We build small demolition machines for contractors and hire firms, and they keep asking for one that works in flats, cellars and stairwells where no excavator fits.
Please design a remote-controlled demolition robot: it drives to the spot and works a hydraulic breaker on an arm while its operator stands clear.

1. Volume is 300 a year. Works cost is at most 32,000 euros each, with at most 150,000 euros of tooling in all.
2. It must drive through a door with 700 mm of clear width.
3. With its breaker it weighs no more than 750 kg, for lifts and old floors.
4. It carries the breaker we already buy: 55 kg, 835 mm from flange to point, 12 to 27 l/min at 100 to 150 bar. Its eight M12 bolts stand in two rows 238 mm apart, at 27 and 78 mm either side of the middle. Other tools weigh up to 80 kg. The tool's mounting must bear 4 kN of thrust along the chisel.
5. The point must reach up to a 2.8 m ceiling, out to 2.3 m ahead of the centre it turns on, and 100 degrees to either side. It must not tip with 80 kg at full reach.
6. It drives at 1.5 km/h or more, over rubble and up a 25 degree ramp, without tearing up a finished floor.
7. It runs from a 400 V, 32 A five-pin IEC 60309 outlet and takes 9.8 kW. The supply cable must stay out from under the machine and stand a 200 N tug.
8. When power, radio or a stop button cuts out, nothing may sink, swing or roll. Stops are to EN ISO 13849-1, PL d, on the machine and on the remote.
9. It works in dust and rain, under falling lumps of 5 kg from 1 m.
10. It needs points for a crane and for lashing.
11. A hire firm's fitter must be able to change a worn joint with hand tools.

We are an ordinary builder of construction machines, with our own steel, machining, welding, paint and assembly shops, and regular suppliers of castings, forgings, plastics, rubber, gears, hydraulics and electrics.

# The design

**What the door and the ceiling ask for**

A 700 mm door with 50 mm to spare on each side gives a machine 600 mm wide. The ceiling and the 80 kg tool then set the hard load case. With the arm level and slewed sideways, the tool's weight hangs about 2.0 m from the slew axis, and I allow 75 kg of arm at 1.1 m. The rest of the machine, about 514 kg, has to balance that.

On tracks alone it tips over the track's edge at 0.30 m: 80 x 1.70 + 75 x 0.80 = 196 kg m against 514 x 0.30 = 154. So it needs legs that spread for work and fold for the door. With pads centred 525 mm out, the sum is 161 against 270 kg m, a factor of 1.7.

**A small turret on a fixed body**

The whole upper body could slew, as on an excavator. But the motor's flange is 250 mm across, and beside an arm foot 116 mm wide it would reach 308 mm from the axis, past the tracks. Behind the arm, the 585 mm of motor, coupling and pump would sweep far outside them. So motor, pump, tank, cooler and cabinet stay in the chassis, and only a turret with the arm, its valves, one control board, the paste pump and the lights turns.

The brief asks for 100 degrees each way, not full circles. Hoses can therefore hang in a loop through the slew ring, which saves a rotary union. Welded stops end the slew at 125 degrees.

**Three arm parts, two cylinders at the foot**

The arm's parts are 526, 826 and 635 mm long, and the chisel's point is 929 mm beyond the last pin. With arm 1 upright, arm 2 at 45 degrees, arm 3 at 54 and the breaker upright, the point stands at 543 + 526 + 584 + 514 + 929 = 3,096 mm. Laid level with arm 1 at 75 degrees, it reaches 187 + 826 + 635 + 929 = 2,577 mm ahead.

Giving arm 1 its own cylinder would put the next one on arm 1, as weight to be lifted. Instead both lift cylinders stand on the turret and act on arm 2, and arm 1 is a plain link. The price is that the two cylinders move reach and height together, and the operator has to learn that.

**One cylinder bore, one pin diameter, one bush**

The breaker needs oil anyway, so every driven axis is hydraulic. All eight cylinders have a 50 mm bore and a 30 mm rod. At 200 bar they push 1,963 mm2 x 20 MPa x 0.92 = 36 kN and pull 23 kN. Arm 3's cylinder has a lever of 90 mm when the arm is level, and holds about 970 N m with 11 kN. For the front lift cylinder I estimate 28 kN of push in its worst pose, still to be tested. At 250 bar the 60 mm barrel sees 25 x (900 + 625) / (900 - 625) = 139 MPa in its plain wall, against the 355 MPa of its steel. At the edge of a port's drilling that rises 2.5- to 3-fold, to some 350 to 420 MPa. The fatigue life there and at the welds has to be worked out before release, and the wall thickened if it falls short.

A leg's cylinder works at 71 mm from the pivot and the pad at 393 mm. Weight and upward thrust on two legs give 5.3 kN each, so 29 kN in the cylinder. Slewed to a corner, one leg takes more, and 6.5 kN on it already asks for all 36 kN. The worst corner load must be worked out, the push limited or the bore enlarged to suit, and the result tested.

Every pivot of the arm, legs and cylinders has a 25 mm pin of 42CrMo4 in phosphor bronze bushes, 54 of them alike. A cap and screw at each end drive a slit sleeve up the pin's cone, which locks the pin in its fork without play and comes apart with hand tools.

**Power, tracks and slew**

The pump gives 11 cm3 x 2,900 rpm = 32 l/min. At 145 bar that is 7.7 kW, which would take the motor's whole 8.5 kW output and all 9.8 kW of supply. But the 24 V circuits need about 0.2 kW of that. So the pump's limiter is set to cut the flow above 145 x 9.6 / 9.8 = 142 bar, or 7.6 kW. The breaker's 27 l/min at 150 bar takes 6.8 kW. That leaves 32 x 142 / 27 - 150 = 18 bar for losses in valve and hoses, which are still to be added up.

Rubber tracks cross rubble and spare floors. A 25 degree ramp asks 644 x 9.81 x sin 25 / 2 x 0.12 m = 160 N m of each sprocket, rolling resistance aside, and the orbital motors give 500 N m directly, without a gearbox. At 290 degrees a second the machine does 2.2 km/h.

The slew motor's 230 N m becomes 1.1 kN m through 17 and 88 teeth. Tool and arm have about 440 kg m2 at full reach, so reaching 34 degrees a second in one second takes some 260 N m.

**Plate, because 300 a year pays for few tools**

The chassis, turret, legs and arms are laser-cut S355, bent where that saves a weld, then welded. Pin holes are reamed and bush seats bored after welding, because heat moves them. Cast arms would need patterns and heavier walls. Sprockets and idlers do earn a sand casting in ductile iron, since teeth and rims come with it.

The hood and turret shells are rotationally moulded HDPE with 4 mm walls; injection tools of that size would use up the tooling money. This process wants round edges and openings routed afterwards. Folded steel guards cover the turret's top and front and the hood's shoulders.

**What we buy**

The main bought parts are the motor, pump, valve blocks, slew ring, orbital motors, rubber belts, tensioners, cooler, switchgear, radio and breaker. Several sit on standard faces: IEC 112, SAE A and flat-face tool couplings.

**Hoses, and a tail for the mains cable**

Hoses run along both sides of the arm to couplings under a steel guard. The pump's suction hose has a 25 mm bore, which keeps the oil near 1.1 m/s. The mains lead leaves over a hinged arm at the rear, which holds plug and site cable clear of the tracks. Spring-loaded friction washers let it swing 80 degrees each way.

**Order of work**

Weld the tub and track frames, then add the tracks, the end modules and the legs. The power unit goes in from above, before the slew deck closes the tub. Tank and cabinet come on one shelf, then the deck's covers, turret, arm, breaker, shells and cable arm. A belly hatch and a separate nose cover give access to the chassis' valves.

**Check against the brief**

1. Cost: neither the works cost nor the tooling is costed yet; both sums are due before release. One bore, one pin diameter, one bush, welded plate and rotational moulding serve it.
2. Door: met, at 600 mm, with the legs fully folded and the cable arm trailing. Swung aside, that arm sticks out.
3. Mass: met, at 644 kg.
4. Breaker: its bolts are met. Its full flow at 150 bar isn't shown until the losses are known; if they pass 18 bar, hoses or valve must grow. The valve's tool section is limited to 150 bar, which must be raised by the hoses' loss. The 80 kg in the worst pose and the 4 kN on the mounting are to be tested. Pressed straight down at reach, 4 kN would lift the near feet, so a safe push there is missed as yet. Load sensors on the legs must stop the push before those feet come off the floor. Their setting has to be worked out, and leaves less than 4 kN at reach.
5. Reach: met, with 3.1 m up, 2.58 m ahead and 125 degrees each way. Tipping: met by calculation, factor 1.7 to the side with the arm level, and about 1.5 with arm 1 leaned further out. With the legs folded the arm can still tip it, and there the need is missed. Sensors on legs and arm must keep the arm folded ahead until all four feet bear on the floor, and the legs down until it is folded again. It then can't help on steps.
6. Driving: speed and ramp torque are met; grip and balance on the ramp are to be tested, as are driving over rubble and wear on finished floors.
7. Supply: the plug is met. The 9.8 kW is not certain: 9.6 kW for the motor, with the pump's limiter at 142 bar, and about 0.2 kW for the 24 V circuits leave nothing to spare. The limiter costs some speed. The sum takes the pump's efficiency as 7.7 / 8.5 = 91%, so the intake must be measured, and the limiter set lower if it is too high. The 200 N tug is to be tested, and so is whether the site cable stays clear in reverse.
8. Holding and stops: load-holding and check valves lock every cylinder, and brakes hold tracks and slew. A two-channel relay drops the motor's contactor and the valves' supply. How well they hold is to be tested, and PL d is still to be proved.
9. Dust, rain and falling lumps: to be tested. The middle of the hood is bare plastic.
10. Crane and lashing: eyes are provided, their strength to be tested. The turret lids must be unscrewed for hoisting.
11. Joints: pins come out with hand tools; pressing in new bushes is to be tried.

One more trade-off and one open hazard remain. The hood has no hatch, so it comes off for oil and filter. And nothing stops the operator from steering the chisel into the machine's own front. A pierced hose there would spray oil at up to 250 bar, and protection from that is missing as yet. Sensors on the arm's joints must stop the chisel short of it, which costs some reach close in.

**Three changes before release**

The model that follows lacks three things: the load sensors that stop the push, the sensors that keep the arm folded until the feet bear, and those that keep the chisel off the machine's front. For each, the kind of sensor, its place out of the rubble's way, its lead past the moving joints and the controller's limits have to be worked out. All three hold up its release.

design.py (build123d, millimetres) builds the pieces and their assembly, and ends with product, the parts list, where each made piece names the folder of its shop programs. Its other words: bodies: what moves as one, the first standing still; joins: how the copies of a body hold; joints: a tree, each at 0 in the pose drawn; stops: copies that meet at the end of a range; loops: pins that close a linkage; couples: gears, screws, belts and cables; cables: drawn only; order: each copy with the way it comes from, and how far; show: about six seconds of the product at work; yearly: how many are made in a year; spec: the ratings, loads, sizes and flows of such a product; drives: what moves each axis; tools: tool points with their payload. Part 1 of 6:

FILE: design.py
"""Remote-controlled demolition robot: tracked chassis on four outriggers, slewing turret, three-part arm, hydraulic breaker."""

import math
from collections import defaultdict, namedtuple
from functools import cache

from build123d import *

# x to the robot's right, y forward, z up; the slew axis is the z axis, and the robot stands on its outriggers.

# ---- Sheet and plate of the shop, and inside bend radii
T2, T3, T5, T6, T8, T10, T13, T16, T19, T25 = 1.9, 3.04, 4.76, 6.35, 7.94, 9.53, 12.7, 15.88, 19.05, 25.4
BEND_RADIUS = {T2: 3, T3: 6, T5: 9, T6: 15}
EDGE_BREAK = 0.3  # on cut edges that a hand meets, before coating: milled on the holder plate, tumbled on small guards and links, brushed by hand on blanks too large or limp for the tumbler
CLEARANCE = {3: 3.4, 4: 4.5, 5: 5.5, 6: 6.6, 8: 9, 10: 11, 12: 13.5}
PITCH = {3: 0.5, 4: 0.7, 5: 0.8, 6: 1, 8: 1.25, 10: 1.5, 12: 1.75, 16: 2}
COVER_SCREW, RIVET_NUT_D, CLINCH_HOLE = 4, 6, 5.4
COVER_BOLT, LARGE_RIVET_NUT_D = 6, 9
LIMITER_FLANGE = 2
LIMITER_D = {6: 9, 8: 12, 10: 14}  # steel sleeves that carry a screw's force through plastic or rubber
PANEL_HOLE, GLAND_HOLE = 22.5, 25.3  # IEC 60947-5-1; EN 62444, M25
KEY_8 = (8, 7, 4)  # width, height and depth in the shaft, DIN 6885
WASHER_M12, LARGE_WASHER_M12 = (24, 13, 2.5), (37, 13, 3)  # ISO 7089 and ISO 7093: outside, bore, thickness

# ---- Pivots: one pin diameter throughout, turning in bronze bushes. At each end a cap drives a slit sleeve up the pin's cone, which locks the pin in its fork
PIN, PIN_PLAY, PIN_THREAD, PIN_THREAD_DEPTH = 25, 0.06, 10, 20
CONE_ANGLE, EXPANDER_LENGTH, EXPANDER_EDGE, EXPANDER_SLIT = 15, 8, 0.6, 1.6
EXPANDER_GRIP = 0.04  # its interference in the fork, once the cone has spread it
EXPANDER_PROUD, PIN_SUNK = 1, 0.5  # against the fork's face, so that the cap bears on the sleeve alone
NARROW, WIDE, WIDEST = 88, 116, 125  # over the forks
LEG_FORK = WIDEST + 2 * T6
BUSH_SEAT, BUSH_PRESS, BUSH_CLOSE_IN, BUSH_LENGTH = 30, 0.05, 0.04, 25  # pressing closes the bore in to the size of PIN
CAP_D, CAP_SEAT, SPROCKET_CAP_D, CAP_HEIGHT = 32, 34, 46, 4
BOSS_D, BOSS_HOLE, RING_D, PIVOT_RING_D = 46, 46.2, 44, 60
EYE_WIDTH, BOSS_WIDTH, LEG_BOSS_WIDTH = 61, 98, 114

# ---- Cylinders, 250 bar. Foot and barrel, and rod and eye, are friction-welded over their whole faces; a barrel is honed after all welding
BORE, BARREL_D, ROD_D, SLIDE_PLAY, METAL_GAP = 50, 60, 30, 0.05, 0.4  # only the guide rings touch bore and rod
ARM_CLOSED, LIFT_CLOSED, REAR_CLOSED, LEG_CLOSED = 385, 411, 431, 281  # from pin to pin
ARM_BARREL, LIFT_BARREL, LEG_BARREL = 316, 292, 204
STOP_TUBE = 20  # it ends a lift cylinder's stroke short of the linkage's dead centre
FOOT_LENGTH, FOOT_CHAMFER, EYE_D, EYE_FLAT, WELD_FLASH = 50, 10, 52, 21, 2
FOOT_BEVEL, NIPPLE_RECESS_D, NIPPLE_SUNK = 18, 18, 7
GLAND_FLANGE, GLAND_LENGTH, GLAND_THREAD, FINE_PITCH = 6, 32, 54, 1.5
GLAND_THREAD_LENGTH, BARREL_THREAD_DEPTH, BARREL_RELIEF = 13, 15, 19
PISTON_LENGTH, PISTON_STEP, PISTON_BAND, PISTON_STEP_D = 34, 4, 24, 46
STUD_D, STUD_LENGTH, STUD_NECK, STUD_RELIEF, STUD_SEAL_D = 20, 36, 17.6, 3, 20.8  # an O-ring of 17 x 2 in the round relief seals the piston's thread
Groove = namedtuple("Groove", "root width z")  # z: its middle, from the gland's or the piston's shoulder
WIPER_SEAT = Groove(40, 5, GLAND_FLANGE - 2.5)  # ISO 6195 B
ROD_SEAL_GROOVE, ROD_GUIDE_GROOVE = Groove(38, 6.3, -5.5), Groove(33, 15, -20)  # ISO 5597, and for guide strip of 1.5 mm
GLAND_SEAL_GROOVE, GLAND_SEAL_CORD, BACKUP_RING = Groove(45, 5.4, -26.5), 3, 1.4  # for an O-ring and, on the side away from the oil, its back-up ring
PISTON_SEAL_GROOVE = Groove(39, 4.2, -PISTON_STEP - PISTON_BAND / 2)  # ISO 7425-1
PISTON_GUIDE_GROOVES = [Groove(47, 5.6, PISTON_SEAL_GROOVE.z + dz) for dz in (7.2, -7.2)]
PORT_D, FOOT_PORT, HEAD_PORT, PORT_HEIGHT, ELBOW_REACH = 4, 7, 34, 37, 26
VALVE_WIDTH, VALVE_SPAN, VALVE_TOP, VALVE_PORT_PITCH, VALVE_GRIP = 50, (-17, 73), 58, 26, 21  # G1/4 ports
SADDLE_Y, SADDLE_TOP, CHECK_VALVE_WIDTH, CHECK_VALVE_SPAN, CHECK_VALVE_TOP = 140, 32, 72, (108, 150), 55  # on a leg's barrel, clear of the leg's boss
NIPPLE_THREAD, STOP_TUBE_D, STOP_TUBE_BORE = 6, 42, 31
GUARD_HALF, GUARD_WEB, GUARD_NECK, GUARD_START, GUARD_END, GUARD_SCREW, GUARD_THREAD = 33, 18, 28, 68, 312, 10, 11

# ---- Arm: lengths and angles above level; pin places as (along, across) in each link
SHOULDER, FRONT_FOOT, REAR_FOOT = (51, 543), (172, 560), (-206, 557)
ARM1, ARM1_ANGLE = 526, 113.5
ARM2, ARM2_ANGLE = 826, 43
ARM3, ARM3_ANGLE = 635, 3
TOOL_ANGLE = -61
HEEL_PIN, LIFT_PIN, FOLD_FOOT = (-77, 50), (203, -69), (324, -79)  # on arm 2
TILT_FOOT, FOLD_PIN, ROCKER_PIVOT = (29, 94), (117, -93), (538, 0)  # on arm 3
TILT_PIN, LINK_PIN = (70, 137), (132, 153)  # on the rockers
HOLDER_PIN = (27, 129)
ARM1_WEB = 11  # from the line of the pins to each web; they leave room for the front cylinder's holding valve and the rear one's gland
ARM2_TOP, ARM2_UNDER = 47, -14
TAPER_START, TAPER_END, ARM3_WEB, ARM3_WEB_END = 245, 370, 24, 622
ARM3_WEB_START = 14
BULKHEAD, COUPLING_GUARD_END, COUPLING_GUARD_HALF = 658, 766, 150
TOOL_COUPLING, PASTE_COUPLING, SPARE_COUPLING = (122, 3), (100, -26), (80, -47)
HOLDER_FACE, BREAKER_AXIS, FLANGE_THICKNESS = 78, 52, 16
FLANGE_BOLTS = [(x, z) for z in (-119, 119) for x in (-78, -27, 27, 78)]
BREAKER_LENGTH, CHISEL_D, CHISEL_TIP, CHISEL_TRAVEL = 533, 40, 835, 30

# ---- Chassis
TUB_HALF, TUB_FLOOR, TUB_TOP, TUB_REAR, TUB_FRONT = 150, 112, 409, -658, 350
RAIL_WIDTH, FRAME_TOP = 34, 330
RAIL_X = TUB_HALF + RAIL_WIDTH / 2
BODY_HALF, SPONSON_INNER, SPONSON_OUTER, SKIRT_TOP = 293, 325, 368, 492
WING_START, WING_ANGLE, REAR_PLATE_TOP = 200, 15, 580
NOSE_CORNER, NOSE_TIP, NOSE_BROW = (BODY_HALF, 200, 422), (202, 360, 412), (197, 300, 474)
TRIM_SEAM, SEAM_GAP = 8, 1
DECK_TOP, COVER_TOP = TUB_TOP + T13, NOSE_BROW[2]
TUB_CHIN = (328, 152)  # the nose is cut back to this y at the floor and up to this z, so that the tracks meet a kerb first
END_BOLTS = {end: [*[(x, low) for x in (-110, -37, 37, 110)], (-128, high), (128, high)] for end, low, high in (("rear", 153, 205), ("front", 184, 228))}
HOSE_WINDOW_Z, HOSE_WINDOW = 288, (80, 50)  # for the outriggers' hoses
HATCH_Y, HATCH, HATCH_LAP = 146, (210, 180), 22  # in the floor, under the valves' coils and the pump
HATCH_BOLTS = [(s * (HATCH[0] + HATCH_LAP) / 2, HATCH_Y + dy) for s in (-1, 1) for dy in (-75, 0, 75)]
DRAIN_PORT, DRAIN_THREAD = (0, -560), 16
DECK_BOLTS = [(s * RAIL_X, y) for s in (-1, 1) for y in (-175, -110, 110, 280)]
SHELF_BOLTS = [(s * RAIL_X, y) for s in (-1, 1) for y in (-380, -355)]
DECK_POSTS, NOSE_POSTS, DECK_SEAM = [(174, y) for y in (-142, 142)], [(s * 130, 250) for s in (-1, 1)], 158
CHASSIS_EARTH = -315  # along the right deck rail
MOTOR_FACE, MOTOR_FEET, MOUNT_HEIGHT = -135, [(s * 95, y) for s in (-1, 1) for y in (-205, -345)], 20  # IEC 112M B35
MOTOR_AXIS = TUB_FLOOR + T6 + MOUNT_HEIGHT + 112
BELL_LENGTH = 110
BASE_VALVE_Y = 293
BASE_VALVE_BOLTS = [(s * 100, BASE_VALVE_Y + dy) for s in (-1, 1) for dy in (-20, 20)]

# ---- Tracks, about the middle of the wheels
WHEEL_HEIGHT, SPROCKET_Y, TRACK_X, TRACK_WIDTH = 175, -536, 230, 140
SPROCKET_TEETH, PITCH_RADIUS, TRACK_LINKS = 24, 120, 72
TRACK_PITCH = 2 * math.pi * PITCH_RADIUS / SPROCKET_TEETH
WHEELBASE = (TRACK_LINKS - SPROCKET_TEETH) / 2 * TRACK_PITCH
IDLER_Y = SPROCKET_Y + WHEELBASE
GUIDE_R, BELT_INNER_R, BELT_OUTER_R, TREAD_R = 102, 117, 127, 143
BEAM_FACE, BEAM_FLAT, BEAM_EDGE, BEAM_HALF, BEAM_REAR, BEAM_FRONT = 286, 25, 270, 48, -395, 80
TRACK_COVER_SCREWS, TENSIONER_SCREWS = (-104, 44), (-20, 30)
TRACK_MOTOR_BOLT_R, TRACK_MOTOR_D = 66, 105
SplineSize = namedtuple("SplineSize", "minor major width")  # six straight teeth
TRACK_SPLINE = SplineSize(26, 32, 6)  # ISO 14
SPROCKET_WEB, SPROCKET_HUB, SPROCKET_RIMS = 16, (-30, 32), (-30, 36)
BEARING_D, BEARING_LAND, BEARING_WIDTH, BEARING_PRESS = 52, 33.6, 15, 0.02  # 6205
IDLER_RIM, IDLER_WIDTH, IDLER_WEB, IDLER_HUB, FORK_INNER = 22, 44, 18, 56, 63.5
AXLE_D, AXLE_PLAY, AXLE_THREAD = 25, 0.02, 17  # g6, as the inner rings stand still

# ---- Outriggers, as (outward, up)
BEAM_OFFSET = 117  # from the tub's ends to the middle of the crossbeams
LEG_PIVOT, LEG_FOOT_PIN, LEG_EYE_PIN = (132, 275), (134, 363), (461, 111)
LEG_SHOULDER, LEG_TOE, ROOF_ANGLE, ROOF_RISE = (245, 325), (570, 57), 29, (17, 27)
SOLE_START, SOLE_END, PAD_HEIGHT = 458, 576, 22
STAY_X, STAY_BOLTS, STAY_THREAD, CROSSBEAM_WEBS = 60, (240, 310), 24, (241, 326)
LID_SCREWS = [(-53, 292), (53, 292)]

# ---- Slew drive
MODULE, RING_TEETH, PINION_TEETH, BACKLASH = 4, 88, 17, 0.2
PINION_Y = MODULE * (RING_TEETH + PINION_TEETH) / 2
RING_HEIGHT, INNER_BOLT_R, OUTER_BOLT_R, RING_BOLTS, RACE_R, HOSE_WAY_R = 62, 113, 155, 12, 132, 92
RING_SEAT, RING_SPIGOT_R, RING_PLAY = 2, MODULE * RING_TEETH / 2 - 7, 0.1  # each ring is centred in a seat that is milled after welding
PINION_Z, PINION_WIDTH, SLEW_SPLINE = 428, 31, SplineSize(21.5, 25.4, 6.35)  # SAE 6B
SLEW_SPLINE_PLAY = 0.15  # between the flanks; the pinion is centred on the minor diameter
TURRET_FLOOR = DECK_TOP + RING_HEIGHT - 2 * RING_SEAT + T13
SLEW_LIMIT, SLEW_STOP_R, SLEW_LUG_HALF, SLEW_STOP_HALF = 125, 184, 24, 24

# ---- Covers
WALL, EDGE_RADIUS, PANEL_DEPTH = 4, 8, 0.5  # of the rotationally moulded shells
TURRET_R, TURRET_FRONT, TURRET_CORNER, SLOT_HALF = 293, 238, 213, 92
SKIRT_HEIGHT, SEAM, UPPER_FRONT, UPPER_TOP = 42, 690, 165, 872
LID_FRONT, LID_REAR, LID_SIDE = (194, 240, 839), (216, -190, 901), (TURRET_R, 0, 758)
LAMP, LAMP_DEPTH, LENS_SEAT = (157, UPPER_FRONT, 784), 58, 6
HOOD_REAR, HOOD_FLOOR = TUB_REAR + 1, COVER_TOP
HOOD_SWING_R, HOOD_SWING_BEARING = 409, 156  # the hood's recess lets the rear cylinder slew past with the arm folded, and keeps off the cabinet's corner
STOP_BUTTON = (-208, -618, 851)
CABLE_PIVOT, CABLE_LUG_Z, CABLE_LUG_HALF, CABLE_ARM_HALF, CABLE_SWING = -700, 545, 32, 21, 80
PLUG = (0, -1178, 515)

# ---- Tank, cooler and electrics
SHELF_TOP = TUB_TOP + T6
TANK_LEFT, TANK_RIGHT, TANK_REAR, TANK_STEP, TANK_FRONT, TANK_TOP = -214, 100, -592, -512, -395, 808
STRAP_Y, STRAP_WIDTH, STRAP_FOOT = -516, 22, 26
TANK_PAD, TANK_PAD_FITTED, TANK_PAD_SIZE = 15, 10, (140, 20)  # foam pads take up the moulding's scatter of 2 mm
FILTER, FILLER, LEVEL_SWITCH, SUCTION, DRAIN = (-150, -556), (-50, -556), (50, -556), (-112, -430), (10, -478)
COOLER_HALF, COOLER_DEPTH, COOLER_Y, COOLER_BOTTOM, COOLER_TOP, COOLER_SCREWS = 137, 63, -620, 338, 535, (440, 510)
COOLER_FRONT = COOLER_Y + COOLER_DEPTH / 2
CABINET_X, CABINET_DEPTH, CABINET_REAR, CABINET_FRONT, CABINET_TOP = 146, 120, -616, -392, 800
PLUG_ROW, PLUG_TOP, BOARD_PLUGS = -31.5, 9, {"supply": -37, "power": -21, "valves": 12, "switches": 38.5}  # Micro-Fit sockets along the board
BOARD_SIZE, BOARD_HOLES, BOARD_THICKNESS, STANDOFF = (110, 80), (100, 70), 1.6, 8


# ======== Modelling helpers

def panel(points):
    """A flat face through corners (x, y, z), each with a radius as a fourth number if it is round."""
    edges, ends = [], []
    for k, p in enumerate(points):
        here, before, after = (Vector(*tuple(q)[:3]) for q in (p, points[k - 1], points[(k + 1) % len(points)]))
        if len(tuple(p)) == 3:
            ends.append((here, here))
            continue
        a, b = (before - here).normalized(), (after - here).normalized()
        half, radius = math.acos(a.dot(b)) / 2, p[3]
        ends.append((here + a * (radius / math.tan(half)), here + b * (radius / math.tan(half))))
        edges.append(Edge.make_three_point_arc(ends[-1][0], here + (a + b).normalized() * (radius / math.sin(half) - radius), ends[-1][1]))
    edges += [Edge.make_line(ends[k - 1][1], ends[k][0]) for k in range(len(ends)) if (ends[k - 1][1] - ends[k][0]).length > 1e-6]
    return Face(Wire.combine(edges)[0])


def outline(points):
    """A sketch outline through corners (u, v) or (u, v, radius)."""
    return panel([(p[0], p[1], 0, *p[2:]) for p in points])


def symmetric(points):
    """The corners of one half, followed by their mirror image in the first coordinate."""
    return [*points, *[(-p[0], *p[1:]) for p in reversed(points)]]


def rectangle(u0, u1, v0, v1, radius=10):
    return [(u0, v0, radius), (u1, v0, radius), (u1, v1, radius), (u0, v1, radius)]


def folded(thickness, toward, *panels):
    """Sheet metal: each panel shares two corners with an earlier one and is bent from it there. The metal lies on the `toward` side of the first panel."""
    radius = BEND_RADIUS[thickness]
    corners = [[Vector(*tuple(p)[:3]) for p in points] for points in panels]
    winding = [sum((c[k - 1].cross(c[k]) for k in range(len(c))), Vector()).normalized() for c in corners]
    faces, bends = [panel(points) for points in panels], []
    normals = [winding[0] * math.copysign(1, winding[0].dot(Vector(toward)))]
    same = lambda a, b: (a - b).length < 1e-4
    for child in range(1, len(panels)):
        parent, i, j = next((n, i, j) for n in range(child) for i in range(len(corners[n])) for j in range(len(corners[child]))
                            if all(any(same(a, b) for b in (corners[child][j - 1], corners[child][j])) for a in (corners[n][i - 1], corners[n][i])))
        start, along = corners[parent][i - 1], (corners[parent][i] - corners[parent][i - 1]).normalized()
        inward = [winding[n].cross(corners[n][k] - corners[n][k - 1]).normalized() for n, k in ((parent, i), (child, j))]
        angle, axis = (-inward[0]).get_angle(inward[1]), (-inward[0]).cross(inward[1]).normalized()
        normals.append(normals[parent].rotate(Axis((0, 0, 0), axis), angle))
        way = math.copysign(1, inward[1].dot(normals[parent]))
        reach = radius + thickness * (way > 0)
        setback = reach * math.tan(math.radians(angle / 2))
        for n, k, into in ((parent, i, inward[0]), (child, j, inward[1])):
            c, ends = corners[n], []
            for tip, other, beyond in ((c[k - 1], c[k], c[k - 2]), (c[k], c[k - 1], c[(k + 1) % len(c)])):
                out, leg = (tip - other).normalized(), (beyond - tip).normalized()
                relief = thickness + (setback * max(leg.dot(out), 0) / leg.dot(into) if leg.dot(into) > 0.2 else 0)
                ends.append(tip + out * relief)
            faces[n] = max(faces[n].cut(panel([ends[0] - into * 0.001, ends[1] - into * 0.001, ends[1] + into * setback, ends[0] + into * setback])).faces(), key=lambda f: f.area)
        bends.append((parent, child, start, along, (corners[parent][i] - start).length, inward, setback, axis, angle, normals[parent] * (way * reach)))
    solids = [Solid.extrude(face, normal * thickness) for face, normal in zip(faces, normals)]
    for parent, child, start, along, length, inward, setback, axis, angle, to_axis in bends:
        spans = [[(Vector(v) - start).dot(along) for v in faces[n].vertices() if abs((Vector(v) - start).dot(into) - setback) < 1e-4 and -10 * thickness < (Vector(v) - start).dot(along) < length + 10 * thickness]
                 for n, into in zip((parent, child), inward)]
        a, b = (start + inward[0] * setback + along * s for s in (max(0, *map(min, spans)), min(length, *map(max, spans))))
        up = normals[parent] * thickness
        solids.append(Solid.revolve(panel([a, b, b + up, a + up]), angle, Axis(a + to_axis, axis)))
    return solids[0].fuse(*solids[1:], tol=1e-5).clean()


def strips(section, y0, y1):
    """The panels of a section (x, z) that runs from y0 to y1."""
    return [[(a[0], y0, a[1]), (b[0], y0, b[1]), (b[0], y1, b[1]), (a[0], y1, a[1])] for a, b in zip(section, section[1:])]


def through(a, b, c, toward):
    """The plane through three points, facing that way."""
    normal = (Vector(b) - Vector(a)).cross(Vector(c) - Vector(a))
    return Plane(a, z_dir=normal * math.copysign(1, normal.dot(Vector(toward))))


def on(plane, x=None, y=None, z=None):
    """The point of a plane that has the two coordinates given."""
    missing = (x, y, z).index(None)
    point = [v or 0 for v in (x, y, z)]
    point[missing] = (plane.origin - Vector(point)).dot(plane.z_dir) / tuple(plane.z_dir)[missing]
    return tuple(point)


def crease(first, second, y):
    """Where two planes meet, at that y."""
    gap = lambda x: on(first, x, y)[2] - on(second, x, y)[2]
    return on(first, gap(0) / (gap(0) - gap(1)), y)


def facing(point, normal):
    return Plane(point, z_dir=normal)


def rounded_block(planes, inset=0.0, radius=EDGE_RADIUS, within=None, recesses=()):
    """The body behind all these planes, with round edges, shrunk by inset. Each recess is a list of planes too."""
    core = within or Solid.make_box(3000, 3000, 3000, Plane((-1500, -1500, -1000)))
    for plane in planes:
        core = core.split(plane.offset(-radius), Keep.BOTTOM)
    for recess in recesses:
        core = core.cut(rounded_block(recess, -radius, 6)).solid()
    return core.offset_3d(None, radius - inset, kind=Kind.ARC)


def side(x):
    """A sketch plane (y, z) that is extruded toward +x."""
    return Plane.YZ.offset(x)


def across(y):
    """A sketch plane (x, z) that is extruded toward -y."""
    return Plane.XZ.offset(-y)


def level(z):
    return Plane.XY.offset(z)


def spot(point, normal):
    """The place of a screw or fitting: on that point, its z axis pointing out of the work."""
    return Plane(point, z_dir=normal).location


def outward(place):
    return place.z_axis.direction


def flipped(places):
    """The same spots on the left side."""
    return [spot((-p.position.X, p.position.Y, p.position.Z), (-outward(p).X, outward(p).Y, outward(p).Z)) for p in places]


def polar(radius, bearing, z=0.0):
    """A point at a bearing from straight ahead toward the right."""
    return radius * math.sin(math.radians(bearing)), radius * math.cos(math.radians(bearing)), z


def radial(radius, bearing, z):
    return spot(polar(radius, bearing, z), polar(1, bearing))


def link_frame(point, angle):
    """The frame of a link: x along its pins, y along the link."""
    return Pos(0, *point) * Rot(angle, 0, 0)


def located(frame, point):
    """A point (along, across) of a link in the frame that the link stands in."""
    return tuple((frame * Pos(0, *point)).position)[1:]


def bearing_of(a, b):
    return math.degrees(math.atan2(b[1] - a[1], b[0] - a[0]))


def revolved(profile):
    """A body of revolution about z from its corners (r, z)."""
    return Solid.revolve(panel([(p[0], 0, *p[1:]) for p in profile]), 360, Axis.Z)


def sleeve(outer, inner, z0, z1, edge=0.5, mouth=0.5):
    """The profile of a chamfered tube."""
    r, h = outer / 2, inner / 2
    return [(h + mouth, z0), (r - edge, z0), (r, z0 + edge), (r, z1 - edge), (r - edge, z1), (h + mouth, z1), (h, z1 - mouth), (h, z0 + mouth)]


def blind(d, depth, core, core_depth):
    """The room of a drilled and tapped hole, down from z = 0."""
    return revolved([(0, 0), (d / 2, 0), (d / 2, -depth), (core / 2, -depth), (core / 2, -core_depth), (0, -core_depth - 0.3 * core)])


def drilled(d, depth):
    """The room of a drilled hole, down from z = 0."""
    return revolved([(0, 0), (d / 2, 0), (d / 2, -depth), (0, -depth - 0.3 * d)])


def gear_outline(teeth):
    """Involute teeth of 20 degrees, with one tooth on +x."""
    pitch_r = MODULE * teeth / 2
    base, root, tip = pitch_r * math.cos(math.radians(20)), pitch_r - 1.25 * MODULE, pitch_r + MODULE
    involute = lambda r: math.tan(math.acos(min(base / r, 1))) - math.acos(min(base / r, 1))
    half = lambda r: (math.pi * MODULE / 2 - BACKLASH) / (2 * pitch_r) + involute(pitch_r) - involute(r)
    point = lambda r, a: (r * math.cos(a), r * math.sin(a), 0)
    start, edges = max(base, root), []
    radii = [start + (tip - start) * (k / 4) ** 1.5 for k in range(5)]
    for n in range(teeth):
        a, step = 2 * math.pi * n / teeth, 2 * math.pi / teeth
        for way in (-1, 1):
            flank = [point(r, a + way * half(r)) for r in radii]
            edges.append(Edge.make_spline(flank) if base > root else Edge.make_three_point_arc(*flank[::2]))
            if base > root:
                edges.append(Edge.make_line(point(root, a + way * half(start)), flank[0]))
        edges.append(Edge.make_three_point_arc(point(tip, a - half(tip)), point(tip, a), point(tip, a + half(tip))))
        edges.append(Edge.make_three_point_arc(point(root, a + half(start)), point(root, a + step / 2), point(root, a + step - half(start))))
    return Face(Wire.combine(edges)[0])


UP, DOWN, RIGHT, LEFT, AHEAD, BACK = (0, 0, 1), (0, 0, -1), (1, 0, 0), (-1, 0, 0), (0, 1, 0), (0, -1, 0)
RISING, SINKING = (Align.CENTER, Align.CENTER, Align.MIN), (Align.CENTER, Align.CENTER, Align.MAX)
Z_TO_X, Z_TO_Y = Rot(0, 90, 0), Rot(-90, 0, 0)
CUT = Mode.SUBTRACT


# ======== Standard parts

HEXAGON = {6: (10, 4), 8: (13, 5.3), 10: (16, 6.4), 12: (18, 7.5)}  # across flats, head height
NUT_HEIGHT = {6: 5.2, 8: 6.8, 10: 8.4, 12: 10.8}
ROUND_HEAD = {3: (5.6, 2.4, 2), 4: (7.6, 2.2, 2.5), 6: (10.5, 3.3, 4), 10: (17.5, 5.5, 6)}  # diameter, height, key
SOCKET_HEAD = {6: (10, 5), 8: (13, 6)}  # diameter, key


def hexagon(flats, z0, z1):
    """A hexagon with chamfered corners."""
    r, edge = flats / 2, flats * 0.06
    with BuildPart() as part:
        with BuildSketch(level(z0)):
            RegularPolygon(r, 6, major_radius=False)
        extrude(amount=z1 - z0)
        add(revolved([(0, z0), (r, z0), (r * 1.2, z0 + edge), (r * 1.2, z1 - edge), (r, z1), (0, z1)]), mode=Mode.INTERSECT)
    return part.part


@cache
def make_hex_bolt(d, length):
    with BuildPart() as part:
        add(hexagon(HEXAGON[d][0], 0, HEXAGON[d][1]))
        add(revolved([(0, 0), (d / 2, 0), (d / 2, 0.6 - length), (d / 2 - 0.6, -length), (0, -length)]))
    return part.part


@cache
def make_round_screw(d, length):
    head, height, key = ROUND_HEAD[d]
    with BuildPart() as part:
        add(revolved([(0, height), (head / 4, height), (head / 2, height * 0.3), (head / 2, 0), (d / 2, 0), (d / 2, 0.4 - length), (d / 2 - 0.4, -length), (0, -length)]))
        with BuildSketch(level(height)):
            RegularPolygon(key / 2, 6, major_radius=False)
        extrude(amount=-height * 0.6, mode=CUT)
    return part.part


@cache
def make_socket_screw(d, length):
    head, key = SOCKET_HEAD[d]
    with BuildPart() as part:
        add(revolved([(0, d), (head / 2 - 0.5, d), (head / 2, d - 0.5), (head / 2, 0), (d / 2, 0), (d / 2, 0.5 - length), (d / 2 - 0.5, -length), (0, -length)]))
        with BuildSketch(level(d)):
            RegularPolygon(key / 2, 6, major_radius=False)
        extrude(amount=-d / 2, mode=CUT)
    return part.part


@cache
def make_set_screw(d, length):
    with BuildPart() as part:
        add(revolved([(0, 0), (d / 2, 0), (d / 2, 1 - length), (d / 2 - 1, -length), (0, -length)]))
        with BuildSketch():
            RegularPolygon(d / 4, 6, major_radius=False)
        extrude(amount=-d / 3, mode=CUT)
    return part.part


@cache
def make_nut(d, locking=False):
    with BuildPart() as part:
        add(hexagon(HEXAGON[d][0], 0, NUT_HEIGHT[d]))
        if locking:
            Cylinder(0.7 * d, NUT_HEIGHT[d] + 0.3 * d, align=RISING)
        Hole(d / 2)
    return part.part


@cache
def make_ring(outer, inner, height):
    """A washer, a bearing's ring or a standoff."""
    with BuildPart() as part:
        Cylinder(outer / 2, height, align=RISING)
        Hole(inner / 2)
    return part.part


@cache
def make_o_ring(bore, cord):
    with BuildPart() as part:
        Torus((bore + cord) / 2, cord / 2)
    return part.part


@cache
def make_key(width, height, length):
    """A parallel key, DIN 6885, along z."""
    with BuildPart() as part:
        Box(height, width, length, align=(Align.MIN, Align.CENTER, Align.MIN))
    return part.part


@cache
def make_grease_nipple():
    with BuildPart() as part:
        add(hexagon(7, 0, 3))
        add(revolved([(0, -5), (NIPPLE_THREAD / 2, -5), (NIPPLE_THREAD / 2, 0), (2.5, 0), (2.5, 6), (3.2, 7.5), (2, 10), (0, 10)]))
    return part.part


@cache
def make_grommet(hole, bore, wall):
    with BuildPart() as part:
        r = hole / 2
        add(revolved([(bore / 2, 3), (r + 3, 3), (r + 3, 0), (r, 0), (r, -wall), (r + 1.5, -wall), (r, -wall - 2), (bore / 2, -wall - 2)]))
    return part.part


RIVET_NUT_THREAD = 5


@cache
def make_rivet_nut(wall, screw=COVER_SCREW, shank=RIVET_NUT_D):
    """As set, with its head flush at z = 0 and its bulge behind the wall."""
    r, end = shank / 2, -wall - 1.5
    with BuildPart() as part:
        add(revolved([(r - 0.6, 0), (r, 0), (r, -wall - 0.1), (r + 1.2, -wall - 0.1), (r + 1.2, end), (r, end), (r, end - RIVET_NUT_THREAD), (screw / 2, end - RIVET_NUT_THREAD), (screw / 2, end), (r - 0.6, end)]))
    return part.part


@cache
def make_clinch_nut():
    with BuildPart() as part:
        add(revolved([(2, -0.9), (CLINCH_HOLE / 2, -0.9), (CLINCH_HOLE / 2, 0), (3.95, 0), (3.95, 2), (2, 2)]))
    return part.part


@cache
def make_limiter(d, length):
    """Its flange stands on z = 0."""
    bore, r, flange = d / 2 + 0.25, LIMITER_D[d] / 2, LIMITER_D[d]
    with BuildPart() as part:
        add(revolved([(bore, -length), (r, -length), (r, 0), (flange, 0), (flange, LIMITER_FLANGE), (bore, LIMITER_FLANGE)]))
    return part.part


GLAND_FLATS, GLAND_BODY = {16: 20, 25: 30}, 27


@cache
def make_cable_gland(thread, bore):
    flats = GLAND_FLATS[thread]
    with BuildPart() as part:
        add(hexagon(flats, 0, 6))
        add(hexagon(flats, 9, 21))
        add(revolved([(0, -9), (thread / 2, -9), (thread / 2, 21), (flats / 2 - 1, 21), (flats / 2 - 4, GLAND_BODY), (0, GLAND_BODY)]))
        Hole(bore / 2)
    return part.part


@cache
def make_panel_nut(d, flats):
    with BuildPart() as part:
        add(hexagon(flats, 0, 5))
        Hole(d / 2)
    return part.part


EARTH_STUD_LENGTH, LUG_THICKNESS, LUG_REACH = 16, 1, 22


@cache
def make_earth_stud():
    with BuildPart() as part:
        add(revolved([(0, 0), (3, 0), (3, EARTH_STUD_LENGTH - 0.6), (2.4, EARTH_STUD_LENGTH), (0, EARTH_STUD_LENGTH)]))
    return part.part


@cache
def make_ring_terminal():
    """Its barrel points along +x."""
    with BuildPart() as part:
        Cylinder(6, LUG_THICKNESS, align=RISING)
        Box(12, 6, LUG_THICKNESS, align=(Align.MIN, Align.CENTER, Align.MIN))
        with Locations((11, 0, 0)):
            Box(LUG_REACH - 11, 6, 6, align=(Align.MIN, Align.CENTER, Align.MIN))
        Hole(3.2)
    return part.part


# ======== Pivots

CONE_SLOPE = math.tan(math.radians(CONE_ANGLE))
EXPANDER_D, EXPANDER_MOUTH = PIN + EXPANDER_GRIP, PIN - 2 * EXPANDER_EDGE
EXPANDER_BORE = EXPANDER_MOUTH - 2 * EXPANDER_LENGTH * CONE_SLOPE
PIN_END_D = EXPANDER_BORE + 2 * (EXPANDER_PROUD + PIN_SUNK) * CONE_SLOPE
CONE_LENGTH = (PIN - PIN_PLAY - PIN_END_D) / 2 / CONE_SLOPE


def pin(fork):
    r, half = (PIN - PIN_PLAY) / 2, fork / 2 - PIN_SUNK
    with BuildPart() as part:
        add(revolved([(0, -half), (PIN_END_D / 2, -half), (r, CONE_LENGTH - half), (r, half - CONE_LENGTH), (PIN_END_D / 2, half), (0, half)]))
        with Locations(Pos(0, 0, half), Pos(0, 0, -half) * Rot(180, 0, 0)):
            add(blind(PIN_THREAD, PIN_THREAD_DEPTH, PIN_THREAD - PITCH[PIN_THREAD], PIN_THREAD_DEPTH + 5), mode=CUT)
    return part.part


@cache
def make_short_pin():
    return pin(NARROW)


@cache
def make_middle_pin():
    return pin(WIDE)


@cache
def make_long_pin():
    return pin(WIDEST)


@cache
def make_leg_pin():
    return pin(LEG_FORK)


@cache
def make_expander():
    """z = 0 is the face on which the cap bears."""
    with BuildPart() as part:
        add(revolved([(EXPANDER_BORE / 2, 0), (EXPANDER_D / 2, 0), (EXPANDER_D / 2, -EXPANDER_LENGTH), (EXPANDER_MOUTH / 2, -EXPANDER_LENGTH)]))
        Box(PIN, EXPANDER_SLIT, 3 * EXPANDER_LENGTH, align=(Align.MIN, Align.CENTER, Align.CENTER), mode=CUT)
    return part.part


def cap_profile(d):
    return [(CLEARANCE[PIN_THREAD] / 2, 0), (d / 2, 0), (d / 2, CAP_HEIGHT - 2), (d / 2 - 2, CAP_HEIGHT), (CLEARANCE[PIN_THREAD] / 2, CAP_HEIGHT)]


@cache
def make_pin_cap():
    with BuildPart() as part:
        add(revolved(cap_profile(CAP_D)))
    return part.part


@cache
def make_bush():
    with BuildPart() as part:
        add(revolved(sleeve(BUSH_SEAT + BUSH_PRESS, PIN + BUSH_CLOSE_IN, -BUSH_LENGTH, 0)))
    return part.part


BOSS_NIPPLE = spot((BOSS_D / 2, 0, 0), RIGHT)


def boss(width):
    """About z; the grease nipple, toward +x, feeds the room between its two bushes."""
    with BuildPart() as part:
        add(revolved(sleeve(BOSS_D, BUSH_SEAT, -width / 2, width / 2)))
        with Locations(BOSS_NIPPLE):
            Hole(NIPPLE_THREAD / 2, 12)
    return part.part


@cache
def make_short_boss():
    return boss(EYE_WIDTH)


@cache
def make_arm_boss():
    return boss(BOSS_WIDTH)


@cache
def make_leg_boss():
    return boss(LEG_BOSS_WIDTH)


def pin_ring(thickness, d=RING_D):
    """Welded on a fork, so that the pin has more to bear on; inside it, it closes up to a cylinder's eye."""
    with BuildPart() as part:
        Cylinder(d / 2, thickness, align=RISING)
        Hole(PIN / 2)
    return part.part


@cache
def make_thin_pin_ring():
    return pin_ring(T6)


@cache
def make_arm_pin_ring():
    return pin_ring(T19)


@cache
def make_back_pin_ring():
    return pin_ring(T3)


@cache
def make_leg_pin_ring():
    return pin_ring(T25)


@cache
def make_leg_pivot_ring():
    return pin_ring(T6, PIVOT_RING_D)


# ======== Cylinders: y runs from the foot to the eye, the ports lie toward +z and the guard toward -z

BARRELS = {"Arm": ARM_BARREL, "Lift": LIFT_BARREL, "Leg": LEG_BARREL}
RODS = {"Arm": ARM_CLOSED, "Lift": LIFT_CLOSED, "Rear": REAR_CLOSED, "Leg": LEG_CLOSED}


def rod_length(closed):
    """From the piston's shoulder to the eye."""
    return closed - FOOT_LENGTH / 2 - STUD_LENGTH - EYE_FLAT


THREAD_CORE = GLAND_THREAD - 1.6


def barrel_ports(size):
    """The arm's cylinders are fed through their feet."""
    return [spot((0, -BARREL_D / 2, z), BACK) for z in (BARRELS[size] - HEAD_PORT, *[FOOT_PORT] * (size == "Leg"))]


def barrel(size):
    r, end = BARREL_D / 2, BARRELS[size]
    with BuildPart() as part:
        add(revolved([(BORE / 2, 0), (r, 0), (r, end), (GLAND_THREAD / 2, end), (GLAND_THREAD / 2, end - BARREL_THREAD_DEPTH), (THREAD_CORE / 2, end - BARREL_THREAD_DEPTH),
                      (THREAD_CORE / 2, end - BARREL_RELIEF), (BORE / 2, end - BARREL_RELIEF - 3)]))  # the cone leads the seals in
        with Locations(*barrel_ports(size)):
            Hole(PORT_D / 2, 8)
    return part.part


@cache
def make_arm_barrel():
    return barrel("Arm")


@cache
def make_lift_barrel():
    return barrel("Lift")


@cache
def make_leg_barrel():
    return barrel("Leg")


def rod(closed):
    r, stud, root = (ROD_D - SLIDE_PLAY) / 2, STUD_D / 2, STUD_RELIEF / 2 - 0.01
    with BuildPart() as part:
        add(revolved([(0, -STUD_LENGTH), (stud - 1, -STUD_LENGTH), (stud, 1 - STUD_LENGTH), (stud, 0), (r - 1, 0), (r, 3), (r, rod_length(closed)), (0, rod_length(closed))]))
        add(revolved([(STUD_NECK / 2, -STUD_RELIEF, root), (STUD_NECK / 2, 0, root), (r, 0), (r, -STUD_RELIEF)]), mode=CUT)
    return part.part


@cache
def make_arm_rod():
    return rod(ARM_CLOSED)


@cache
def make_lift_rod():
    return rod(LIFT_CLOSED)


@cache
def make_rear_rod():
    return rod(REAR_CLOSED)


@cache
def make_leg_rod():
    return rod(LEG_CLOSED)


STOP_SCREW = spot((STOP_TUBE_D / 2, 0, STOP_TUBE / 2), RIGHT)


@cache
def make_stop_tube():
    with BuildPart() as part:
        add(make_ring(STOP_TUBE_D, STOP_TUBE_BORE, STOP_TUBE))
        with Locations(STOP_SCREW):
            Hole(6 / 2, 10)
    return part.part


def groove(size, inside=False):
    """The room of a groove."""
    a, b = (size.root / 2 - 8, size.root / 2) if inside else (size.root / 2, size.root / 2 + 8)
    return revolved([(a, size.z - size.width / 2), (b, size.z - size.width / 2), (b, size.z + size.width / 2), (a, size.z + size.width / 2)])


PISTON_KEY_HOLES, PISTON_KEY = [spot((0, s * 17, -PISTON_LENGTH), DOWN) for s in (-1, 1)], 5  # for a pin spanner, which tightens it to 180 N m
PISTON_SCREW, PISTON_SCREW_LENGTH = spot((PISTON_GUIDE_GROOVES[1].root / 2, 0, PISTON_GUIDE_GROOVES[1].z), RIGHT), 10  # under the rear guide ring


@cache
def make_piston():
    """Its steps leave the ports open at both ends of the stroke."""
    r, step, band_end = (BORE - METAL_GAP) / 2, PISTON_STEP_D / 2, -PISTON_STEP - PISTON_BAND
    with BuildPart() as part:
        add(revolved([(STUD_SEAL_D / 2 + 0.3, 0), (step, 0), (step, -PISTON_STEP), (r, -PISTON_STEP), (r, band_end), (step, band_end), (step, -PISTON_LENGTH), (STUD_D / 2, -PISTON_LENGTH),
                      (STUD_D / 2, -STUD_RELIEF), (STUD_SEAL_D / 2, -STUD_RELIEF), (STUD_SEAL_D / 2, -0.6)]))
        add([groove(size) for size in (PISTON_SEAL_GROOVE, *PISTON_GUIDE_GROOVES)], mode=CUT)
        with Locations(*PISTON_KEY_HOLES):
            add(drilled(PISTON_KEY, PISTON_KEY), mode=CUT)
        with Locations(PISTON_SCREW):
            Hole(5 / 2, 15)
    return part.part


GLAND_KEY_HOLES, GLAND_KEY, GLAND_CHAMFER = [spot((s * 24.5, 0, GLAND_FLANGE), UP) for s in (-1, 1)], 4, 2  # for a pin spanner


@cache
def make_gland():
    r, nose, thread, bore = BARREL_D / 2, (BORE - 2 * SLIDE_PLAY) / 2, GLAND_THREAD / 2, (ROD_D + METAL_GAP) / 2
    with BuildPart() as part:
        add(revolved([(bore, GLAND_FLANGE), (r - GLAND_CHAMFER, GLAND_FLANGE), (r, GLAND_FLANGE - GLAND_CHAMFER), (r, 0), (thread - 1.2, 0), (thread - 1.2, -3), (thread, -3), (thread, 1 - GLAND_THREAD_LENGTH),
                      (thread - 1, -GLAND_THREAD_LENGTH), (nose, -GLAND_THREAD_LENGTH), (nose, 1 - GLAND_LENGTH), (nose - 1, -GLAND_LENGTH), (bore, -GLAND_LENGTH)]))
        add([groove(GLAND_SEAL_GROOVE), *[groove(size, inside=True) for size in (WIPER_SEAT, ROD_SEAL_GROOVE, ROD_GUIDE_GROOVE)]], mode=CUT)
        with Locations(*GLAND_KEY_HOLES):
            add(drilled(GLAND_KEY, GLAND_KEY), mode=CUT)
    return part.part


SEAL_LIP = 0.3  # by so much a seal's lips are drawn into the faces that they press on


@cache
def make_wiper():
    r, seat, half = ROD_D / 2, WIPER_SEAT.root / 2, WIPER_SEAT.width / 2
    with BuildPart() as part:
        add(revolved([(r + 1, -half), (seat, -half), (seat, half), (r + 2, half), (r + 0.6, half + 2), (r - SEAL_LIP, half + 2), (r + 1, half - 1)]))
    return part.part


@cache
def make_rod_seal():
    """A U-cup; its lips look toward the oil."""
    r, root, half = ROD_D / 2, ROD_SEAL_GROOVE.root / 2, ROD_SEAL_GROOVE.width / 2
    with BuildPart() as part:
        add(revolved([(r, half), (root, half), (root + SEAL_LIP, 1.4 - half), (root - 0.6, 0.6 - half), ((r + root) / 2, 0), (r + 0.6, 0.6 - half), (r - SEAL_LIP, 1.4 - half)]))
    return part.part


@cache
def make_piston_seal():
    r, root, half = BORE / 2 + SEAL_LIP, PISTON_SEAL_GROOVE.root / 2 - SEAL_LIP, PISTON_SEAL_GROOVE.width / 2 - 0.1
    with BuildPart() as part:
        add(revolved([(root, -0.6), (root + 1.5, -half), (r - 1, -half), (r, -0.6), (r, 0.6), (r - 1, half), (root + 1.5, half), (root, 0.6)]))
    return part.part


@cache
def make_guide_ring(outer, inner, groove_width):
    """It is slit, and is sprung into its groove by hand."""
    with BuildPart() as part:
        Cylinder(outer / 2, groove_width - 0.2)
        Hole(inner / 2)
        Box(outer, 2, groove_width, align=(Align.MAX, Align.CENTER, Align.CENTER), mode=CUT)
    return part.part


@cache
def make_backup_ring():
    """It closes the gap behind the gland's O-ring. It is cut through at a slant, and is sprung into the groove by hand."""
    with BuildPart() as part:
        add(make_ring(BORE, GLAND_SEAL_GROOVE.root, BACKUP_RING))
        with Locations((0, 0, BACKUP_RING / 2)):
            Box(BORE, 0.2, 4 * BACKUP_RING, rotation=(60, 0, 0), align=(Align.MAX, Align.CENTER, Align.CENTER), mode=CUT)
    return part.part


NIPPLE_SEAT = EYE_D / 2 - 1


@cache
def make_eye():
    """About z; the flat for the rod looks toward -y, the grease nipple toward +x."""
    with BuildPart() as part:
        add(revolved(sleeve(EYE_D, BUSH_SEAT, -EYE_WIDTH / 2, EYE_WIDTH / 2)))
        split(bisect_by=facing((0, -EYE_FLAT, 0), AHEAD))
        split(bisect_by=facing((NIPPLE_SEAT, 0, 0), LEFT))
        with Locations(spot((NIPPLE_SEAT, 0, 0), RIGHT)):
            Hole(NIPPLE_THREAD / 2, 14)
    return part.part

@cache
def make_leg_cylinder_foot():
    """About z; the barrel stands on +y, the grease nipple toward +x."""
    with BuildPart() as part:
        Box(BARREL_D, FOOT_LENGTH, EYE_WIDTH)
        chamfer(part.edges().filter_by(Axis.Z).group_by(Axis.Y)[0], FOOT_CHAMFER)
        Hole(BUSH_SEAT / 2)
        chamfer(part.edges().filter_by(GeomType.CIRCLE), 0.5)
        with Locations(spot((BARREL_D / 2, 0, 0), RIGHT)):
            Hole(NIPPLE_THREAD / 2, 20)
    return part.part


VALVE_SCREWS, VALVE_THREAD = [(x, y) for x in (-18, 18) for y in (-10, 14)], 11
FOOT_THREADS = [spot((-BARREL_D / 2, y, x), LEFT) for x, y in VALVE_SCREWS]
OIL_WAY_Y, OIL_WAY_R = 18, 19
OIL_WAYS = [(spot((-BARREL_D / 2, OIL_WAY_Y, 0), LEFT), BARREL_D / 2 - OIL_WAY_R + PORT_D / 2), (spot((-OIL_WAY_R, FOOT_LENGTH / 2, 0), AHEAD), FOOT_LENGTH / 2 - OIL_WAY_Y + PORT_D / 2)]  # with their depths
FOOT_NIPPLE = spot((BARREL_D / 2 - NIPPLE_SUNK, 0, 0), RIGHT)


@cache
def make_cylinder_foot():
    """The holding valve is bolted on its face toward -x, and feeds the barrel through two drillings.
    The bevel and the sunk nipple opposite let the front cylinder's guard pass the fold cylinder's foot as the arm folds."""
    with BuildPart() as part:
        add(make_leg_cylinder_foot())
        split(bisect_by=facing((BARREL_D / 2 - FOOT_BEVEL, -FOOT_LENGTH / 2, 0), (-1, 1, 0)))
        with Locations(FOOT_NIPPLE):
            Cylinder(NIPPLE_RECESS_D / 2, NIPPLE_SUNK, align=RISING, mode=CUT)
        with Locations(*FOOT_THREADS):
            add(blind(6, VALVE_THREAD, 5, VALVE_THREAD + 2), mode=CUT)
        add([place * drilled(PORT_D, depth) for place, depth in OIL_WAYS], mode=CUT)
    return part.part


@cache
def make_holding_valve():
    """Its cartridges, ports and face seal are left off"""
    (rear, front), seat = VALVE_SPAN, BARREL_D / 2
    with BuildPart() as part:
        with BuildSketch(side(0)):
            add(outline([(rear, seat), (FOOT_LENGTH / 2 - 1, seat), (FOOT_LENGTH / 2 - 1, seat + WELD_FLASH), (front, seat + WELD_FLASH), (front, VALVE_TOP, 2), (rear, VALVE_TOP, 2)]))
        extrude(amount=VALVE_WIDTH / 2, both=True)
        with Locations(*[(x, y, VALVE_TOP) for x, y in VALVE_SCREWS]):
            CounterBoreHole(CLEARANCE[6] / 2, 5.5, VALVE_TOP - seat - VALVE_GRIP)
        with Locations(spot((0, OIL_WAY_Y, seat), DOWN)):
            Hole(PORT_D / 2, 8)
    return part.part


VALVE_LUGS, LUG_THREAD, CHECK_VALVE_GRIP = [Pos(0, SADDLE_Y, 0) * Rot(0, 0, turn) for turn in (0, 180)], spot((29.5, 0, SADDLE_TOP), UP), 16
SADDLE_THREADS = [lug * LUG_THREAD for lug in VALVE_LUGS]


@cache
def make_valve_lug():
    """One is welded to each side of a leg's barrel."""
    with BuildPart() as part:
        with BuildSketch(across(T13 / 2)):
            add(outline([(14, SADDLE_TOP), (CHECK_VALVE_WIDTH / 2, SADDLE_TOP), (CHECK_VALVE_WIDTH / 2, 10), (14, 10)]))
            Circle(BARREL_D / 2, mode=CUT)
        extrude(amount=T13)
        with Locations(LUG_THREAD):
            add(blind(6, VALVE_THREAD, 5, VALVE_THREAD + 2), mode=CUT)
    return part.part


@cache
def make_check_valve():
    """Its cartridges and ports are left off"""
    with BuildPart() as part:
        with Locations((0, sum(CHECK_VALVE_SPAN) / 2, SADDLE_TOP)):
            Box(CHECK_VALVE_WIDTH, CHECK_VALVE_SPAN[1] - CHECK_VALVE_SPAN[0], CHECK_VALVE_TOP - SADDLE_TOP, align=RISING)
        with Locations(*[place * Pos(0, 0, CHECK_VALVE_TOP - SADDLE_TOP) for place in SADDLE_THREADS]):
            CounterBoreHole(CLEARANCE[6] / 2, 5.5, CHECK_VALVE_TOP - SADDLE_TOP - CHECK_VALVE_GRIP)
    return part.part


@cache
def make_port_elbow():
    """Its union points toward -y."""
    with BuildPart() as part:
        add(revolved([(0, 26), (6, 26), (6, 31), (9, 33), (9, 45), (0, 45)]))
        with Locations(Pos(0, 0, PORT_HEIGHT) * Rot(90, 0, 0)):
            add(hexagon(12, 0, ELBOW_REACH))
        Cylinder(BARREL_D / 2, 200, rotation=(90, 0, 0), mode=CUT)
        with Locations((0, 0, PORT_HEIGHT - 6)):
            Cylinder(PORT_D / 2, 10, align=SINKING, mode=CUT)
    return part.part


GUARD_SCREWS = [spot((s * GUARD_SCREW, -EYE_FLAT - T13 / 2, -GUARD_HALF - T3), DOWN) for s in (-1, 1)]
GUARD_GLIDE, GLIDE_STEM = spot((0, 10 - GUARD_END, -GUARD_HALF), UP), 6
NECK_RISE = GUARD_NECK - GUARD_WEB


@cache
def make_guard_collar():
    """Its bore clears the flash of the rod's weld."""
    with BuildPart() as part:
        with BuildSketch(across(-EYE_FLAT)):
            add(outline(symmetric([(GUARD_WEB - 0.5, -GUARD_HALF, 6), (GUARD_NECK, NECK_RISE + 0.5 - GUARD_HALF, 2), (GUARD_NECK, GUARD_NECK, 14)])))
            Circle(ROD_D / 2 + WELD_FLASH, mode=CUT)
        extrude(amount=T13)
        with Locations(*[p * Pos(0, 0, -T3) for p in GUARD_SCREWS]):
            add(blind(6, GUARD_THREAD, 5, GUARD_THREAD + 3), mode=CUT)
    return part.part


@cache
def make_rod_guard():
    """Its slanted strips run on past the screws, so that it is a channel over its whole length."""
    h, w, tip = GUARD_HALF, GUARD_WEB, 4 - EYE_FLAT
    edge = lambda s: [(s * w, -GUARD_END, -h), (s * w, tip, -h)]
    fold = lambda s: [(s * h, -GUARD_START, -w), (s * h, -GUARD_END, -w)]
    strip = lambda s: [*edge(s), (s * GUARD_NECK, tip, NECK_RISE - h, 3), (s * GUARD_NECK, 12 - GUARD_START, NECK_RISE - h), *fold(s)]
    flank = lambda s: [*fold(s)[::-1], (s * h, -GUARD_START - 40, w, 6), (s * h, -GUARD_END, w)]
    with BuildPart() as part:
        add(folded(T3, DOWN, [*edge(1), *edge(-1)[::-1]], *[p for s in (-1, 1) for p in (strip(s), flank(s))]))
        with Locations(*GUARD_SCREWS):
            Hole(CLEARANCE[6] / 2, T3)
        with Locations(GUARD_GLIDE):
            Hole(GLIDE_STEM / 2, T3)
    return part.part


@cache
def make_guard_glide():
    """It carries the guard's free end on the barrel; its slit stem snaps through the sheet."""
    head, stem, barb = GUARD_HALF - BARREL_D / 2 - 0.3, GLIDE_STEM / 2 - 0.1, -T3 - 0.1
    with BuildPart() as part:
        add(revolved([(0, head), (5.5, head), (7, head - 1.5), (7, 0), (stem, 0), (stem, barb), (stem + 0.4, barb), (stem - 0.5, barb - 2), (0, barb - 2)]))
        Box(2 * GLIDE_STEM, 3, 2 * T3, align=SINKING, mode=CUT)
    return part.part


@cache
def make_foot_hood():
    half, rear, front = EYE_WIDTH / 2, (-FOOT_LENGTH / 2, -45), (48, -31)
    roof = [(-half, *rear), (half, *rear), (half, *front), (-half, *front)]
    flank = lambda x: [(x, *rear), (x, *front), (x, front[0], -8, 5), (x, 30, -8, 5), (x, 20, -24), (x, rear[0], -24)]
    with BuildPart() as part:
        add(folded(T3, DOWN, roof, flank(half), flank(-half)))
        with Locations(spot(on(slope := through(*roof[:3], DOWN).offset(T3), 0, 0), slope.z_dir)):
            Hole(7, T3)  # for the grease gun
    return part.part


# ======== Arm 1

@cache
def make_arm1_side():
    with BuildPart() as part:
        with BuildSketch(side(0)):
            add(outline([(-32, -32, 30), (110, -42, 100), (ARM1 - 90, -42, 100), (ARM1 + 31, -30, 29), (ARM1 + 31, 28, 27), (ARM1 - 55, 29, 60), (ARM1 - 110, 38, 100), (110, 38, 100), (-32, 32, 30)]))
            with Locations((0, 0), (ARM1, 0)):
                Circle(BOSS_HOLE / 2, mode=CUT)
        extrude(amount=T6)
    return part.part


@cache
def make_arm1_web():
    """It is welded to both bosses, so that a closed box carries the slew's torque."""
    boss_edge = math.sqrt((BOSS_HOLE / 2) ** 2 - ARM1_WEB ** 2)
    with BuildPart() as part:
        with BuildSketch():
            with Locations((0, ARM1 / 2)):
                Rectangle(NARROW - 2 * T6, ARM1 - 2 * boss_edge)
        extrude(amount=T5)
    return part.part


# ======== Arm 2

ARM2_INNER = WIDE / 2 - T8
COUPLING_GUARD_SCREWS = [(BULKHEAD + 30, 12), (BULKHEAD + 55, 12)]
HEEL_FACE = 50  # the heel plate stands this far behind the elbow


@cache
def make_arm2_side():
    with BuildPart() as part:
        with BuildSketch(side(0)):
            add(outline([(-34, -30, 29), (62, -30, 40), (125, -48, 40), (178, -102, 30), (338, -113, 28), (372, -46, 25), (660, -22, 200), (ARM2 + 31, -31, 29),
                         (ARM2 + 31, 28, 29), (ARM2 - 50, ARM2_TOP, 60), (10, ARM2_TOP, 20), (-34, 66, 6), (-67, 20, 6)]))
            with Locations((0, 0), (ARM2, 0), LIFT_PIN, FOLD_FOOT):
                Circle(PIN / 2, mode=CUT)
            with Locations((262, -33)):
                SlotOverall(80, 28, mode=CUT)  # way for the hoses
            with Locations(*COUPLING_GUARD_SCREWS):
                Circle(8 / 2, mode=CUT)
        extrude(amount=T8)
    return part.part


@cache
def make_arm2_top():
    with BuildPart() as part:
        with BuildSketch(level(ARM2_TOP - 6)):
            add(outline(symmetric([(ARM2_INNER, 48), (ARM2_INNER, ARM2 - 40), (30, ARM2 - 40), (30, 745, 8)])))  # notched for the hoses
        extrude(amount=-T5)
    return part.part


@cache
def make_arm2_belly():
    top = ARM2_TOP - 6 - T5 - 3.3
    line = [(56, top), (100, ARM2_UNDER), (650, ARM2_UNDER), (694, top)]
    with BuildPart() as part:
        add(folded(T5, UP, *[[(-ARM2_INNER, *line[k]), (ARM2_INNER, *line[k]), (ARM2_INNER, *line[k + 1]), (-ARM2_INNER, *line[k + 1])] for k in (1, 0, 2)]))
    return part.part


HEEL_PLANE = link_frame((0, 0), bearing_of((0, 0), HEEL_PIN))  # y points from the elbow to the heel's pin
HEEL_REACH, HEEL_HALF = math.hypot(*HEEL_PIN), 9


@cache
def make_heel_plate():
    with BuildPart() as part:
        with BuildSketch(across(HEEL_FACE + T13)):
            add(outline(symmetric([(ARM2_INNER, -35), (ARM2_INNER, HEEL_HALF), (24, HEEL_HALF), (18, -6, 8)])))  # notched for the rear cylinder's rod
        extrude(amount=T13)
    return part.part


@cache
def make_heel_lug():
    with BuildPart() as part:
        with BuildSketch(side(0)):
            add(outline([(HEEL_FACE + T13, -35), (HEEL_REACH + 29, -28, 27), (HEEL_REACH + 29, 29, 28), (HEEL_FACE + 28, 29, 10), (HEEL_FACE + T13, HEEL_HALF)]))
            with Locations((HEEL_REACH, 0)):
                Circle(PIN / 2, mode=CUT)
        extrude(amount=T13)
    return part.part


COUPLING_HOLES = {TOOL_COUPLING: 22, PASTE_COUPLING: 14, SPARE_COUPLING: 14}


@cache
def make_coupling_guard():
    w, y, z, inner = COUPLING_GUARD_HALF, BULKHEAD, ARM2_TOP, WIDE / 2 + T3 + 8
    top = symmetric([(inner, y, z), (w, y, z), (w, 734, z, 10), (100, COUPLING_GUARD_END, z, 10)])
    walls = [[(s * inner, y, z), (s * w, y, z), (s * w, y, -10, 15), (s * 100, y, -70, 10), (s * inner, y, -70, 4)] for s in (-1, 1)]
    with BuildPart() as part:
        add(folded(T3, UP, top, *walls))
        with BuildSketch(level(z)):
            with Locations((0, 717)):
                RectangleRounded(84, 62, 6)
        extrude(amount=T3, mode=CUT)
        for (x, height), d in {**COUPLING_HOLES, (84, 18): 12}.items():
            with Locations(*[spot((s * x, y - T3, height), BACK) for s in (-1, 1)]):
                Hole(d / 2 + 0.25, T3)
    return part.part


@cache
def make_guard_tab():
    with BuildPart() as part:
        with BuildSketch(side(0)):
            add(outline([(BULKHEAD + 15, ARM2_TOP), (BULKHEAD + 15, -3, 6), (BULKHEAD + 70, -3, 6), (BULKHEAD + 70, ARM2_TOP)]))
            with Locations(*COUPLING_GUARD_SCREWS):
                Circle(CLEARANCE[8] / 2, mode=CUT)
        extrude(amount=T3)
    return part.part


COUPLING_STUB, HOSE_END_SEAT = 30, 17  # a lock nut holds the stub, and the hose's nut is drawn home on its cone; ISO 8434-1


def coupling(thread, body, length):
    """A bulkhead stub with a flat-face coupler and the ferrule of its hose; z = 0 is the bulkhead."""
    r, t = body / 2, thread / 2
    with BuildPart() as part:
        add(hexagon(body * 0.85, 0, 10))
        add(revolved([(0, -COUPLING_STUB), (t, -COUPLING_STUB), (t, 14), (r, 18), (r, 0.2 * length), (r - 1.5, 0.2 * length), (r - 1.5, 0.23 * length), (r, 0.23 * length), (r, 0.42 * length), (r - 3, 0.45 * length),
                      (r - 3, 0.62 * length), (t - 1, 0.66 * length), (t - 1, 0.78 * length), (t + 1.5, 0.8 * length), (t + 1.5, length), (0, length)]))
        add(hexagon(thread + 4, 0.68 * length, 0.76 * length))
    return part.part


TOOL_COUPLING_LENGTH, PASTE_COUPLING_LENGTH, SPARE_COUPLING_LENGTH, HOSE_END_LENGTH = 220, 150, 55, 100


@cache
def make_tool_coupling():
    return coupling(22, 38, TOOL_COUPLING_LENGTH)
